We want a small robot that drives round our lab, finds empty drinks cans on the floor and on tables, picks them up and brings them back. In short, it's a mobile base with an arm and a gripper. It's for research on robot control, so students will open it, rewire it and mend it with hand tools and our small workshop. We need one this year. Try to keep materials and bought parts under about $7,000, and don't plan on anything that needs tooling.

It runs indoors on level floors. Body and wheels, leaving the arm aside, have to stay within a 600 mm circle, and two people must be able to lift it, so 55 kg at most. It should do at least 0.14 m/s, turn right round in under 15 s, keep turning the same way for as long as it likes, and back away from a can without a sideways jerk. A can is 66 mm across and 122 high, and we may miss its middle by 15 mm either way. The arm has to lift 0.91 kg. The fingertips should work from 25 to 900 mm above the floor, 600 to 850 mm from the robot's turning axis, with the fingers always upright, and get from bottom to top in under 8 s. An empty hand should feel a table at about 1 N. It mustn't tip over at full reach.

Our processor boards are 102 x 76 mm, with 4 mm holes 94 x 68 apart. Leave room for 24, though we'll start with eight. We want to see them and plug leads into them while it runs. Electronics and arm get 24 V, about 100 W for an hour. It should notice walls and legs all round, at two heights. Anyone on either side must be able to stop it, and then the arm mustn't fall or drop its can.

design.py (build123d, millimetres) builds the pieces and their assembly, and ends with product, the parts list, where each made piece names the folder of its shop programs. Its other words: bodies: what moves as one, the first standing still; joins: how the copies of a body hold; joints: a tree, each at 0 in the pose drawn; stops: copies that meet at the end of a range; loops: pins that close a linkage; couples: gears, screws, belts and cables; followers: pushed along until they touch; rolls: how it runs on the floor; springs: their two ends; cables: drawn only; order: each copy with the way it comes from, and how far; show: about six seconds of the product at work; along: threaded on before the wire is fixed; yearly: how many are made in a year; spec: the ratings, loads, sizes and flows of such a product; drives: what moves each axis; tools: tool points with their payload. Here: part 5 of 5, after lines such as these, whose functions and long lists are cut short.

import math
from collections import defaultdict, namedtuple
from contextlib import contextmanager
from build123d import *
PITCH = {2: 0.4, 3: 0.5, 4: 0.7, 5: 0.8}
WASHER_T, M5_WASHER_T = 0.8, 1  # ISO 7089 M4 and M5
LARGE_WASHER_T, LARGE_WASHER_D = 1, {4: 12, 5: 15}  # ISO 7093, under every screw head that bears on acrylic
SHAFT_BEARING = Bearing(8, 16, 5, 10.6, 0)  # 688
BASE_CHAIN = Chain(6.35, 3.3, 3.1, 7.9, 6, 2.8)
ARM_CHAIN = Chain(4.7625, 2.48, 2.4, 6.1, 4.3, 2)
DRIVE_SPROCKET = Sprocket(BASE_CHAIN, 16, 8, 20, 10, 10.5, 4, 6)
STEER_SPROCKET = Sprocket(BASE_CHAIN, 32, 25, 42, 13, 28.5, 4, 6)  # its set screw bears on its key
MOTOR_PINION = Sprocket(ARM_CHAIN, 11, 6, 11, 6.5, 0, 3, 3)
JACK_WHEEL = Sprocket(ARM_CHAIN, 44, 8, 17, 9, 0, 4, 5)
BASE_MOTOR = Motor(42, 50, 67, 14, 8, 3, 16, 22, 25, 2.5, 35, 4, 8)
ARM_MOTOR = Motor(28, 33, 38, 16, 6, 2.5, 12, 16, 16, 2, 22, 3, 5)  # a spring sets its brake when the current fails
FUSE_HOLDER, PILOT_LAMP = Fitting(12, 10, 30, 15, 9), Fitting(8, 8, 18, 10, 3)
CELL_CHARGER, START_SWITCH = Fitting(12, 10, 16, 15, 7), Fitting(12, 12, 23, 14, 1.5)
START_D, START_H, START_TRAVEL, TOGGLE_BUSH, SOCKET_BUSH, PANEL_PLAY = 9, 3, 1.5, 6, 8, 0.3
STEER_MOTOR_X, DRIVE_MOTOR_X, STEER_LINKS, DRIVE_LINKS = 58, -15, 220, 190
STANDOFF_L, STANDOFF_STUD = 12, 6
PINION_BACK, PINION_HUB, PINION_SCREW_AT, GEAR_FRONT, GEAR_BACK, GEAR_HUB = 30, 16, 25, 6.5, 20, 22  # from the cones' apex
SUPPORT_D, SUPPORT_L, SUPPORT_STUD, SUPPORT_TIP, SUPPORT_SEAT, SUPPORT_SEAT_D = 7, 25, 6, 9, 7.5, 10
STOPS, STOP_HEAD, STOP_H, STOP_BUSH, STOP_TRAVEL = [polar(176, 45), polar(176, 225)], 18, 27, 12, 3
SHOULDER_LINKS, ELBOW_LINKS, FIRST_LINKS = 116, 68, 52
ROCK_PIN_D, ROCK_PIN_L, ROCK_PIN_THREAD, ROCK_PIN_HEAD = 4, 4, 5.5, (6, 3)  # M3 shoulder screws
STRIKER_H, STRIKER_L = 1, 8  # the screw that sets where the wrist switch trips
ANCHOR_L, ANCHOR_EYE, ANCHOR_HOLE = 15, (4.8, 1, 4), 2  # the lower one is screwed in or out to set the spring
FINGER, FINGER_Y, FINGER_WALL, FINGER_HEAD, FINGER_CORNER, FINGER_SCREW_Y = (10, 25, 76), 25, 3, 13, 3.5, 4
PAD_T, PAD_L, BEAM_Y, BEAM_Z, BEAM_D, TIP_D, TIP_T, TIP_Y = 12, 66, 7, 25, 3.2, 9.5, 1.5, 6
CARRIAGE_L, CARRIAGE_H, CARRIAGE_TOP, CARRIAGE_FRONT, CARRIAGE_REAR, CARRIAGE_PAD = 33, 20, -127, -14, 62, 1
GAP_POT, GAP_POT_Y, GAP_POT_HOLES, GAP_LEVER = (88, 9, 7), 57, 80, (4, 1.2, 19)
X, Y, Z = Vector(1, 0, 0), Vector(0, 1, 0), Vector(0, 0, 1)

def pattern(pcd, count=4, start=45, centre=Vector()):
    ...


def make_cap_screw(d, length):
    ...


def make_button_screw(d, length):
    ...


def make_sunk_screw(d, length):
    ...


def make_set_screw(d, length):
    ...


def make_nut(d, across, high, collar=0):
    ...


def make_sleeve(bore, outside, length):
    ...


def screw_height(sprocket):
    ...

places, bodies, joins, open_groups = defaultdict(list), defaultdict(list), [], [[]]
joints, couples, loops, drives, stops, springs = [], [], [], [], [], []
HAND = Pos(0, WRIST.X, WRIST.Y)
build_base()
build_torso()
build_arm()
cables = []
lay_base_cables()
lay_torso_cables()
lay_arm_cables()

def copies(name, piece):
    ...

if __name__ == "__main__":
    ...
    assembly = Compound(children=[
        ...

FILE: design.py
        *copies("Panel nut M12", make_nut(STOP_BUSH, 14, 2)),  # Panel nut M12
        *copies("Washer M4", make_sleeve(4.3, 9, WASHER_T)),  # Washer M4
        *copies("Washer M5", make_sleeve(5.3, 10, M5_WASHER_T)),  # Washer M5
        *copies("Large washer M4", make_sleeve(4.3, LARGE_WASHER_D[4], LARGE_WASHER_T)),  # Large washer M4
        *copies("Large washer M5", make_sleeve(5.3, LARGE_WASHER_D[5], LARGE_WASHER_T)),  # Large washer M5
        *copies("Button screw M3x5", make_button_screw(3, 5)),  # Button screw M3x5
        *copies("Button screw M3x6", make_button_screw(3, 6)),  # Button screw M3x6
        *copies("Button screw M3x8", make_button_screw(3, 8)),  # Button screw M3x8
        *copies("Button screw M3x10", make_button_screw(3, 10)),  # Button screw M3x10
        *copies("Button screw M3x12", make_button_screw(3, 12)),  # Button screw M3x12
        *copies("Button screw M4x8", make_button_screw(4, 8)),  # Button screw M4x8
        *copies("Button screw M4x10", make_button_screw(4, 10)),  # Button screw M4x10
        *copies("Button screw M4x25", make_button_screw(4, 25)),  # Button screw M4x25
        *copies("Button screw M5x10", make_button_screw(5, 10)),  # Button screw M5x10
        *copies("Button screw M5x16", make_button_screw(5, 16)),  # Button screw M5x16
        *copies("Button screw M5x20", make_button_screw(5, 20)),  # Button screw M5x20
        *copies("Button screw M5x25", make_button_screw(5, 25)),  # Button screw M5x25
        *copies("Cap screw M2x10", make_cap_screw(2, 10)),  # Cap screw M2x10
        *copies("Cap screw M3x16", make_cap_screw(3, 16)),  # Cap screw M3x16
        *copies("Cap screw M3x20", make_cap_screw(3, 20)),  # Cap screw M3x20
        *copies("Cap screw M3x25", make_cap_screw(3, 25)),  # Cap screw M3x25
        *copies("Cap screw M4x10", make_cap_screw(4, 10)),  # Cap screw M4x10
        *copies("Cap screw M4x20", make_cap_screw(4, 20)),  # Cap screw M4x20
        *copies("Cap screw M4x50", make_cap_screw(4, 50)),  # Cap screw M4x50
        *copies("Cap screw M4x60", make_cap_screw(4, 60)),  # Cap screw M4x60
        *copies("Cap screw M5x12", make_cap_screw(5, 12)),  # Cap screw M5x12
        *copies("Cap screw M5x16", make_cap_screw(5, 16)),  # Cap screw M5x16
        *copies("Cap screw M5x25", make_cap_screw(5, 25)),  # Cap screw M5x25
        *copies("Cap screw M5x40", make_cap_screw(5, 40)),  # Cap screw M5x40
        *copies("Cap screw M5x120", make_cap_screw(5, 120)),  # Cap screw M5x120
        *copies("Set screw M3x3", make_set_screw(3, 3)),  # Set screw M3x3
        *copies("Set screw M3x8", make_set_screw(3, 8)),  # Set screw M3x8
        *copies("Set screw M4x4", make_set_screw(4, 4)),  # Set screw M4x4
        *copies("Set screw M4x5", make_set_screw(4, 5)),  # Set screw M4x5
        *copies("Set screw M4x6", make_set_screw(4, 6)),  # Set screw M4x6
        *copies("Sunk screw M3x8", make_sunk_screw(3, 8)),  # Sunk screw M3x8
        *copies("Sunk screw M3x10", make_sunk_screw(3, 10)),  # Sunk screw M3x10
        *copies("Sunk screw M4x16", make_sunk_screw(4, 16)),  # Sunk screw M4x16
        *copies("Sunk screw M4x30", make_sunk_screw(4, 30)),  # Sunk screw M4x30
        *copies("Sunk screw M5x12", make_sunk_screw(5, 12)),  # Sunk screw M5x12
        *copies("Sunk screw M5x16", make_sunk_screw(5, 16)),  # Sunk screw M5x16
    ])

ALUMINIUM, SHEET, TUBE, STEEL = "aluminium 6061-T6", "aluminium 5052-H32", "aluminium 6063-T6", "steel C45"
MILD_STEEL, ACETAL = "mild steel S235", "acetal (POM)"
BLACK, RED_BROWN = "black anodised", "#7a3420 plastic"
BASE_MOTOR_NAME = "DC gear motor with encoder, 42 across, 24 V 0.85 A, 50 rpm, 2.7 N m"
STEER_MOTOR_NAME = "DC gear motor with encoder, 42 across, 24 V 0.2 A, 10 rpm, 2.7 N m"
BRAKED_MOTOR_NAME = "planetary gear motor 28 mm, 24 V 0.5 A, 18 ohm, 90 rpm, 0.56 N m, with spring-set 24 V 0.1 A brake that holds 1.2 N m"
SLIP_RING_NAME = "capsule slip ring 22 mm, 6 ways, 2 A"
STOP_NAME = "latching stop button 12 mm, 18 mm mushroom head, 1 NC, 30 V 1 A"
START_NAME = "start push button with M12 bush and 9 mm cap, 1 NO, 30 V 2 A"
JOINT_POT_NAME = "hollow-shaft potentiometer 24 mm, 5k linear, 340 degrees"
GAP_POT_NAME = "linear position potentiometer, 60 travel, 10k"
SWITCH_NAME = "low-force plunger microswitch, 0.25 N, 30 V 0.1 A"


def made(folder, material, finish="aluminium"):
    return {"folder": folder, "material": material, "finish": finish}


def bought(name, material, finish, grams, threads=None):
    return {"bought": name, "material": material, "finish": finish, "grams": grams, **({"threads": threads} if threads else {})}


def thread(d, start, end, male=False, pitch=None):
    return {"male": male, "d": d, "pitch": pitch or PITCH[d], "from": list(start), "to": list(end)}


def motor_threads(motor):
    return [thread(motor.thread, hole, hole - Z * motor.deep) for hole in pattern(motor.pcd)]


def chain_size(chain):
    return "04C" if chain is BASE_CHAIN else "03C"


def bought_sprocket(sprocket, material, grams, more=""):
    z = screw_height(sprocket)
    return bought(f"sprocket {chain_size(sprocket.chain)}, {sprocket.teeth} teeth, bore {sprocket.bore}{more}", material, "steel", grams, [thread(sprocket.screw, (sprocket.hub / 2, 0, z), (sprocket.bore / 2, 0, z))])


def bought_chain(chain, links):
    return bought(f"roller chain {chain_size(chain)}-1, simplex, {links} pitches", "steel", "grey steel", round(links * (0.88 if chain is BASE_CHAIN else 0.38)))


def bought_standoff(length):
    threads = [thread(3, (0, 0, 0), (0, 0, -STANDOFF_STUD), True), thread(3, (0, 0, length), (0, 0, length - STANDOFF_STUD))]
    return bought(f"nickel-plated board pillar M3, {length} long, with stud", "brass", "nickel", round(0.22 * length, 1), threads)


def bought_fitting(name, fitting, material, finish, grams):
    return bought(name, material, finish, grams, [thread(fitting.bush, (0, 0, 0), (0, 0, -fitting.thread), True, 0.75)])


def bought_panel_nut(d, across):
    return bought(f"thin panel nut M{d}x0.75, hexagon {across}, 2 thick, brass", "brass", "nickel", round(d / 10, 1), [thread(d, (0, 0, 0), (0, 0, 2), pitch=0.75)])


product = {
    "name": "Mobile robot with a can-collecting arm",
    "yearly": 1,
    "pieces": {
        "Chassis plate": made("chassis_plate", MILD_STEEL, "black paint"),
        "Lid plate": made("lid_plate", MILD_STEEL, "black paint"),
        "Top plate": made("top_plate", ALUMINIUM, BLACK),
        "Pillar": made("pillar", ALUMINIUM),
        "Hanger": made("hanger", ALUMINIUM, BLACK),
        "Bumper": made("bumper", SHEET, BLACK),
        "Splice": made("splice", SHEET),
        "Front drum": made("front_drum", SHEET, BLACK),
        "Rear drum": made("rear_drum", SHEET, BLACK),
        "Wheel guard": made("wheel_guard", SHEET, BLACK),
        "Guard bracket": made("guard_bracket", SHEET, BLACK),
        "Battery tray": made("battery_tray", SHEET),
        "Battery pad": made("battery_pad", "foam", "dark grey foam"),
        "Motor plate": made("motor_plate", MILD_STEEL, "blackened steel"),
        "Motor riser": made("motor_riser", ALUMINIUM),
        "Idler stud": made("idler_stud", STEEL, "blackened steel"),
        "Sprocket seat": made("sprocket_seat", ACETAL, "white plastic"),
        "Bearing hub": made("bearing_hub", ALUMINIUM, BLACK),
        "Centre shaft": made("centre_shaft", STEEL, "steel"),
        "Steering tube": made("steering_tube", STEEL, "blackened steel"),
        "Power shaft": made("power_shaft", STEEL, "steel"),
        "Foot housing": made("foot_housing", ALUMINIUM, BLACK),
        "Foot cover": made("foot_cover", ALUMINIUM, BLACK),
        "Axle": made("axle", STEEL, "steel"),
        "Wheel": made("wheel", ALUMINIUM, BLACK),
        "Tyre": made("tyre", "rubber NR", "dark grey rubber"),
        "Base board": made("base_board", "FR4", "green"),
        "Torso floor": made("torso_floor", "acrylic", "clear"),
        "Deck": made("deck", "acrylic", "clear"),
        "Switch panel": made("switch_panel", SHEET),
        "Post": made("post", "acrylic", "clear"),
        "Processor board": made("processor_board", "FR4", "white"),
        "Lower sensor housing": {**made("lower_sensor_housing", "resin", "white paint"), "inside": "black plastic"},
        "Upper sensor housing": made("sensor_housing", "resin", "black plastic"),
        "Sensor board": made("sensor_board", "FR4", "black"),
        "Infrared driver board": made("driver_board", "FR4", "black"),
        "Driver rail": made("driver_rail", ALUMINIUM, BLACK),
        "Cell frame": made("cell_frame", "acrylic", "clear"),
        "Cell lid": made("cell_lid", "acrylic", "clear"),
        "Cell cover": made("cell_cover", "acrylic", "clear"),
        "Cell rod": made("cell_rod", ALUMINIUM),
        "Power board": made("power_board", "FR4", "black"),
        "Mounting plate": made("mounting_plate", ALUMINIUM),
        "Foot block": made("foot_block", ALUMINIUM),
        "Gearbox spacer": made("gearbox_spacer", ALUMINIUM),
        "Gearbox motor plate": made("gearbox_motor_plate", ALUMINIUM),
        "Gearbox servo plate": made("gearbox_servo_plate", ALUMINIUM),
        "Elbow motor plate": made("elbow_motor_plate", ALUMINIUM),
        "Elbow plate": made("elbow_plate", ALUMINIUM),
        "Motor flange": made("motor_flange", ALUMINIUM),
        "Roller stud": made("roller_stud", STEEL, "blackened steel"),
        "Chain roller": made("chain_roller", ACETAL, "white plastic"),
        "Stop bar": made("stop_bar", MILD_STEEL, "blackened steel"),
        "Stop stud": made("stop_stud", STEEL, "blackened steel"),
        "Upper bar": made("upper_bar", TUBE),
        "Forearm bar": made("forearm_bar", TUBE),
        "Upper guide": made("upper_guide", TUBE),
        "Forearm guide": made("forearm_guide", TUBE),
        "Cross link": made("cross_link", ALUMINIUM),
        "Link collar": made("link_collar", "brass C360", "brass"),
        "Arm pivot": made("arm_pivot", STEEL, "blackened steel"),
        "Arm pivot sleeve": made("arm_pivot_sleeve", STEEL, "blackened steel"),
        "Wrist pivot": made("wrist_pivot", STEEL, "blackened steel"),
        "Wrist pivot sleeve": made("wrist_pivot_sleeve", STEEL, "blackened steel"),
        "Shoulder disc": made("shoulder_disc", "phenolic laminate", RED_BROWN),
        "Shoulder back disc": made("shoulder_back_disc", "phenolic laminate", RED_BROWN),
        "Elbow disc": made("elbow_disc", "phenolic laminate", RED_BROWN),
        "Elbow back disc": made("elbow_back_disc", "phenolic laminate", RED_BROWN),
        "Shoulder sprocket": made("shoulder_sprocket", "aluminium 7075-T6"),
        "Elbow sprocket": made("elbow_sprocket", "aluminium 7075-T6"),
        "Spacer strip": made("spacer_strip", ALUMINIUM),
        "Bar filler": made("bar_filler", ALUMINIUM),
        "Joint shaft": made("joint_shaft", STEEL, "steel"),
        "Jack shaft": made("jack_shaft", STEEL, "steel"),
        "Servo board": made("servo_board", "FR4", "black"),
        "Wrist plate": made("wrist_plate", ALUMINIUM),
        "Spring bar": made("spring_bar", ALUMINIUM),
        "Wrist spring": made("wrist_spring", "spring steel", "steel"),
        "Motor cage": made("motor_cage", ALUMINIUM),
        "Slide plate": made("slide_plate", ALUMINIUM),
        "End block": made("end_block", ALUMINIUM, BLACK),
        "Left carriage": made("left_carriage", ALUMINIUM),
        "Right carriage": made("right_carriage", ALUMINIUM),
        "Jaw rack": made("jaw_rack", "stainless steel 303", "stainless steel"),
        "Jaw pinion": made("jaw_pinion", STEEL, "blackened steel"),
        "Left finger": made("left_finger", ALUMINIUM),
        "Right finger": made("right_finger", ALUMINIUM),
        "Finger pad": made("finger_pad", "foam", "black foam"),
        "Base gearmotor": bought(BASE_MOTOR_NAME, "steel", "zinc steel", 702, motor_threads(BASE_MOTOR)),
        "Base gearmotor shaft": bought(BASE_MOTOR_NAME, "steel C45", "steel", 12),
        "Steering gearmotor": bought(STEER_MOTOR_NAME, "steel", "zinc steel", 702, motor_threads(BASE_MOTOR)),
        "Steering gearmotor shaft": bought(STEER_MOTOR_NAME, "steel C45", "steel", 12),
        "Braked gearmotor": bought(BRAKED_MOTOR_NAME, "steel", "grey zinc steel", 206, motor_threads(ARM_MOTOR)),
        "Braked gearmotor shaft": bought(BRAKED_MOTOR_NAME, "steel C45", "steel", 5),
        "Drive sprocket": bought_sprocket(DRIVE_SPROCKET, "steel C45", 32),
        "Steering sprocket": bought_sprocket(STEER_SPROCKET, "steel C45", 135, ", keyway 5 in line with a gap"),
        "Idler sprocket": bought("idler sprocket 04C, 16 teeth, plain bore 8", "acetal (POM)", "white plastic", 5),
        "Motor pinion": bought_sprocket(MOTOR_PINION, "steel C45", 5),
        "Jack sprocket": bought_sprocket(JACK_WHEEL, "steel C45", 62),
        "Jack pinion": bought("sprocket 03C, 12 teeth, bore 8, pin hole 2", "steel C45", "steel", 9),
        "Spring pin": bought("slotted spring pin ISO 8752 2 x 12, heavy duty, 2.82 kN", "spring steel", "blackened spring steel", 0.2),
        "Steering chain": bought_chain(BASE_CHAIN, STEER_LINKS),
        "Drive chain": bought_chain(BASE_CHAIN, DRIVE_LINKS),
        "Shoulder chain": bought_chain(ARM_CHAIN, SHOULDER_LINKS),
        "Shoulder motor chain": bought_chain(ARM_CHAIN, FIRST_LINKS),
        "Elbow chain": bought_chain(ARM_CHAIN, ELBOW_LINKS),
        "Elbow motor chain": bought_chain(ARM_CHAIN, FIRST_LINKS),
        "Bevel pinion": bought("bevel gear, module 1, 20 teeth, bore 8", "steel C45", "steel", 18, [thread(4, (PINION_HUB / 2, 0, PINION_SCREW_AT), (SHAFT_BEARING.bore / 2, 0, PINION_SCREW_AT))]),
        "Bevel gear": bought("bevel gear, module 1, 40 teeth, bore 10, keyway 3", "steel C45", "steel", 54),
        "Bearing 6805 outer ring": {"bought": "BEARING 6805"},
        "Bearing 6805 inner ring": {"bought": "BEARING 6805"},
        "Bearing 6000 outer ring": {"bought": "BEARING 6000"},
        "Bearing 6000 inner ring": {"bought": "BEARING 6000"},
        "Bearing 688 outer ring": {"bought": "BEARING 688"},
        "Bearing 688 inner ring": {"bought": "BEARING 688"},
        "Bearing F688 outer ring": bought("flanged ball bearing F688ZZ 8 x 16 x 5", "bearing steel 100Cr6", "steel", 3),
        "Bearing F688 inner ring": bought("flanged ball bearing F688ZZ 8 x 16 x 5", "bearing steel 100Cr6", "steel", 1.4),
        "Bearing F686 outer ring": bought("flanged ball bearing F686ZZ 6 x 13 x 5", "bearing steel 100Cr6", "steel", 2.1),
        "Bearing F686 inner ring": bought("flanged ball bearing F686ZZ 6 x 13 x 5", "bearing steel 100Cr6", "steel", 0.9),
        "Pivot bush": bought("flanged plain bush 7 x 8 x 3, flange 12, plastic", "filled pa6 with solid lubricant", "dark grey plastic", 0.1),
        "Linear bush": bought("linear ball bush 6 x 12 x 29, medium length", "bearing steel 100Cr6", "steel", 12),
        "Guide rod": bought("hardened and ground shaft 6 h6 x 187", "hardened shaft steel", "steel", 41),
        "Shoulder screw": bought("shoulder screw 4 x 4, M3, stainless", "stainless steel 303", "stainless steel", 1.2, [thread(3, (0, 0, 0), (0, 0, -ROCK_PIN_THREAD), True)]),
        "Stop buffer": bought("polyurethane rubber sleeve 9.8 x 14, 12 long, 90 Shore A", "rubber PU", "black rubber", 1.1),
        "Shim ring": bought("shim ring 18 x 25 x 0.5, steel, DIN 988", "steel strip, cold rolled", "steel", 0.9),
        "Key": bought("parallel key DIN6885 A 3 x 3 x 10, steel C45", "steel C45", "steel", 0.7),
        "Steering key": bought("parallel key DIN6885 A 5 x 5 x 10, steel C45", "steel C45", "steel", 1.8),
        "Circlip 8": bought("shaft circlip DIN 471 8 x 0.8, groove 7.6 x 0.9", "spring steel", "blackened spring steel", 0.2),
        "Circlip 25": bought("shaft circlip DIN 471 25 x 1.2, groove 23.9 x 1.3", "spring steel", "blackened spring steel", 1.9),
        "Slip ring": bought(SLIP_RING_NAME, "ABS", "black plastic", 26),
        "Slip ring rotor": bought(SLIP_RING_NAME, "ABS", "black plastic", 6),
        "Slip ring hose": bought("rubber sleeve 7.5 x 14.5, 32 long", "rubber NBR", "black rubber", 4.8),
        "Gel battery": bought("sealed lead-acid gel battery 12 V 7 Ah, 151 x 65 x 94", "ABS", "light grey plastic", 2400),
        "Cell": bought("silver-zinc cell 1.5 V 5 Ah, 53 x 20 x 74", "SAN", "#3b3326 plastic", 130),
        "Harness grommet": bought("open rubber grommet for a 22 hole in 8 plate", "rubber EPDM", "black rubber", 2.9),
        "Lead grommet": bought("open rubber grommet for a 16 hole in 8 plate", "rubber EPDM", "black rubber", 2),
        "Peg socket": bought("rubber push-in socket 8 x 7, for a 5 pin", "rubber CR", "light grey rubber", 0.3),
        "Toggle switch": bought("toggle switch M6, on-off, SPST, 6 A 28 V DC", "nickel brass", "nickel", 5, [thread(TOGGLE_BUSH, (0, 0, -3), (0, 0, 5), True, 0.75)]),
        "Charging socket": bought("DC barrel socket, panel 5.5 x 2.1, M8, insulated from its bush, 36 V 5 A", "nickel brass", "nickel", 3, [thread(SOCKET_BUSH, (0, 0, 0), (0, 0, -8), True, 0.75)]),
        "Cell charging socket": bought_fitting("keyed two-pole panel socket 12 mm, 60 V 5 A", CELL_CHARGER, "nickel brass", "nickel", 7),
        "Fuse holder": bought_fitting("panel fuse holder M12 with 5 x 20 fuse, 5 A", FUSE_HOLDER, "PA6", "black plastic", 6),
        "Battery fuse": bought("in-line blade fuse holder with cap and lug, 7.5 A fuse, 32 V", "PA6", "black plastic", 12),
        "Pilot lamp": bought_fitting("panel LED indicator M8, 24 V 10 mA", PILOT_LAMP, "PC", "dark grey plastic", 2),
        "Start switch": bought_fitting(START_NAME, START_SWITCH, "nickel brass", "nickel", 7),
        "Start button": bought(START_NAME, "PC", "green plastic", 0.3),
        "Stop switch": bought(STOP_NAME, "PC", "light grey plastic", 8, [thread(STOP_BUSH, (0, 0, 0), (0, 0, -15), True, 0.75)]),
        "Stop knob": bought(STOP_NAME, "PC", "#b3142a plastic", 2),
        "Board support": bought("snap-top circuit board support M3 x 25, nylon", "PA6", "white plastic", 1, [thread(3, (0, 0, 0), (0, 0, -SUPPORT_STUD), True)]),
        "Bright timer knob": bought("board potentiometer 100k linear with 13 mm knob", "aluminium", "aluminium", 4),
        "Black timer knob": bought("board potentiometer 100k linear with 13 mm knob", "ABS", "black plastic", 4),
        "Compass": bought("flux-gate compass module 5 V 0.2 W", "ABS", "dark grey plastic", 45),
        "Joint potentiometer": bought(JOINT_POT_NAME, "PBT-GF30", "black plastic", 6),
        "Joint potentiometer rotor": bought(JOINT_POT_NAME, "acetal (POM)", "white plastic", 1),
        "Gap potentiometer": bought(GAP_POT_NAME, "zinc steel", "dark grey zinc steel", 11, [thread(3, (end * GAP_POT_HOLES / 2, 0, 0), (end * GAP_POT_HOLES / 2, 0, 5)) for end in (-1, 1)]),
        "Gap potentiometer lever": bought(GAP_POT_NAME, "acetal (POM)", "black plastic", 1),
        "Wrist switch": bought(SWITCH_NAME, "pbt", "black plastic", 1.6),
        "Wrist switch plunger": bought(SWITCH_NAME, "pbt", "red plastic", 0.02),
        "Spring anchor": bought("spring anchor screw M3 x 15, with eye", "steel", "zinc steel", 0.8, [thread(3, (0, 0, -ANCHOR_EYE[2]), (0, 0, -ANCHOR_L), True)]),
        "Hand plug": bought("keyed 12-way plug and socket with screw flange, 2 A", "PA6", "black plastic", 2),
        "Joint plug": bought("keyed 8-way plug and socket with screw flange, 2 A", "PA6", "black plastic", 2),
        "Cable clip": bought("black nylon cable clamp for 5 mm cable, screw hole 4.5", "PA6", "black plastic", 0.6),
        "Beam emitter": bought("infrared LED 3 mm 940 nm 20 mA", "epoxy", "clear", 0.2),
        "Beam detector": bought("phototransistor 3 mm 940 nm", "epoxy", "black plastic", 0.2),
        "Tip switch": bought("sealed dome contact 9.5 mm, 1.4 N, 24 V 50 mA", "stainless steel 301", "stainless steel", 0.3),
        "Bar tie": bought("white nylon cable tie 4.8 wide, closed and cut off", "PA6", "white plastic", 0.7),
        "Guide tie": bought("white nylon cable tie 4.8 wide, closed and cut off", "PA6", "white plastic", 0.6),
        "Uncut bar tie": bought("white nylon cable tie 4.8 wide, closed", "PA6", "white plastic", 0.9),
        "Uncut guide tie": bought("white nylon cable tie 4.8 wide, closed", "PA6", "white plastic", 0.9),
        "Motor tie": bought("white nylon cable tie 4.8 wide, closed and cut off", "PA6", "white plastic", 0.9),
        "Standoff M3x12": bought_standoff(STANDOFF_L),
        "Thumb screw": bought("knurled thumb screw M5 x 16, with collar, head 20 x 11.5", "steel", "blackened steel", 16, [thread(5, (0, 0, 0), (0, 0, -16), True)]),
        "Nut M3": {"bought": "ISO4032 M3"},
        "Lock nut M4": {"bought": "ISO10511 M4"},
        "Panel nut M6": bought_panel_nut(TOGGLE_BUSH, 8),
        "Panel nut M8": bought_panel_nut(SOCKET_BUSH, 10),
        "Panel nut M12": bought_panel_nut(STOP_BUSH, 14),
        "Washer M4": {"bought": "ISO7089 M4"},
        "Washer M5": {"bought": "ISO7089 M5"},
        "Large washer M4": bought("large or penny washer ISO7093 M4, 12 x 1, zinc steel", "steel", "zinc steel", 0.8),
        "Large washer M5": bought("large or penny washer ISO7093 M5, 15 x 1, zinc steel", "steel", "zinc steel", 1.2),
        "Button screw M3x5": {"bought": "ISO7380 M3x5"},
        "Button screw M3x6": {"bought": "ISO7380 M3x6"},
        "Button screw M3x8": {"bought": "ISO7380 M3x8"},
        "Button screw M3x10": {"bought": "ISO7380 M3x10"},
        "Button screw M3x12": {"bought": "ISO7380 M3x12"},
        "Button screw M4x8": {"bought": "ISO7380 M4x8"},
        "Button screw M4x10": {"bought": "ISO7380 M4x10"},
        "Button screw M4x25": {"bought": "ISO7380 M4x25"},
        "Button screw M5x10": {"bought": "ISO7380 M5x10"},
        "Button screw M5x16": {"bought": "ISO7380 M5x16"},
        "Button screw M5x20": {"bought": "ISO7380 M5x20"},
        "Button screw M5x25": {"bought": "ISO7380 M5x25"},
        "Cap screw M2x10": {"bought": "ISO4762 M2x10"},
        "Cap screw M3x16": {"bought": "ISO4762 M3x16"},
        "Cap screw M3x20": {"bought": "ISO4762 M3x20"},
        "Cap screw M3x25": {"bought": "ISO4762 M3x25"},
        "Cap screw M4x10": {"bought": "ISO4762 M4x10"},
        "Cap screw M4x20": {"bought": "ISO4762 M4x20"},
        "Cap screw M4x50": {"bought": "ISO4762 M4x50"},
        "Cap screw M4x60": {"bought": "ISO4762 M4x60"},
        "Cap screw M5x12": {"bought": "ISO4762 M5x12"},
        "Cap screw M5x16": {"bought": "ISO4762 M5x16"},
        "Cap screw M5x25": {"bought": "ISO4762 M5x25"},
        "Cap screw M5x40": {"bought": "ISO4762 M5x40"},
        "Cap screw M5x120": {"bought": "ISO4762 M5x120"},
        "Set screw M3x3": {"bought": "ISO4026 M3x3"},
        "Set screw M3x8": {"bought": "ISO4026 M3x8"},
        "Set screw M4x4": {"bought": "ISO4026 M4x4"},
        "Set screw M4x5": {"bought": "ISO4026 M4x5"},
        "Set screw M4x6": {"bought": "ISO4026 M4x6"},
        "Sunk screw M3x8": {"bought": "ISO10642 M3x8"},
        "Sunk screw M3x10": {"bought": "ISO10642 M3x10"},
        "Sunk screw M4x16": {"bought": "ISO10642 M4x16"},
        "Sunk screw M4x30": {"bought": "ISO10642 M4x30"},
        "Sunk screw M5x12": {"bought": "ISO10642 M5x12"},
        "Sunk screw M5x16": {"bought": "ISO10642 M5x16"},
    },
    "bodies": dict(bodies),
    "joins": joins,
    "joints": joints,
    "loops": loops,
    "couples": couples,
    "stops": stops,
    "springs": springs,
    "followers": [{"joint": "wrist switch", "between": ["Wrist switch plunger-1", f"Set screw M3x{STRIKER_L}-1"], "toward": -1}],
    "rolls": {"along": [0, -1, 0], "wheels": [[f"wheel {k}", f"Tyre-{k}"] for k in (1, 2, 3)], "driven_by": "wheel 1"},
    "drives": drives,
    "tools": [{"on": "Slide plate-1", "at": list((HAND * Pos(0, FINGER_Y, CARRIAGE_TOP - CARRIAGE_H - FINGER[2] + BEAM_Z)).position), "payload_kg": 0.91}],
    "cables": cables,
    "order": open_groups[0],
    "show": [
        {"move": {"wheel 1": 250}, "seconds": 1.2},
        {"move": {"shoulder": 112, "elbow": 52, "jaws": 6}, "seconds": 1.6},
        {"move": {"jaws": -15}, "seconds": 0.6},
        {"move": {"shoulder": 25, "elbow": -40}, "seconds": 1.6},
        {"move": {"steering": 70}, "seconds": 1.2},
        {"move": {"jaws": 6}, "seconds": 0.4},
        {"move": {"steering": 0, "shoulder": 0, "elbow": 0, "jaws": 0}, "seconds": 1.2},
    ],
    "spec": {"grams": 45400, "volts": 24, "watts": 100, "run_hours": 1},
}
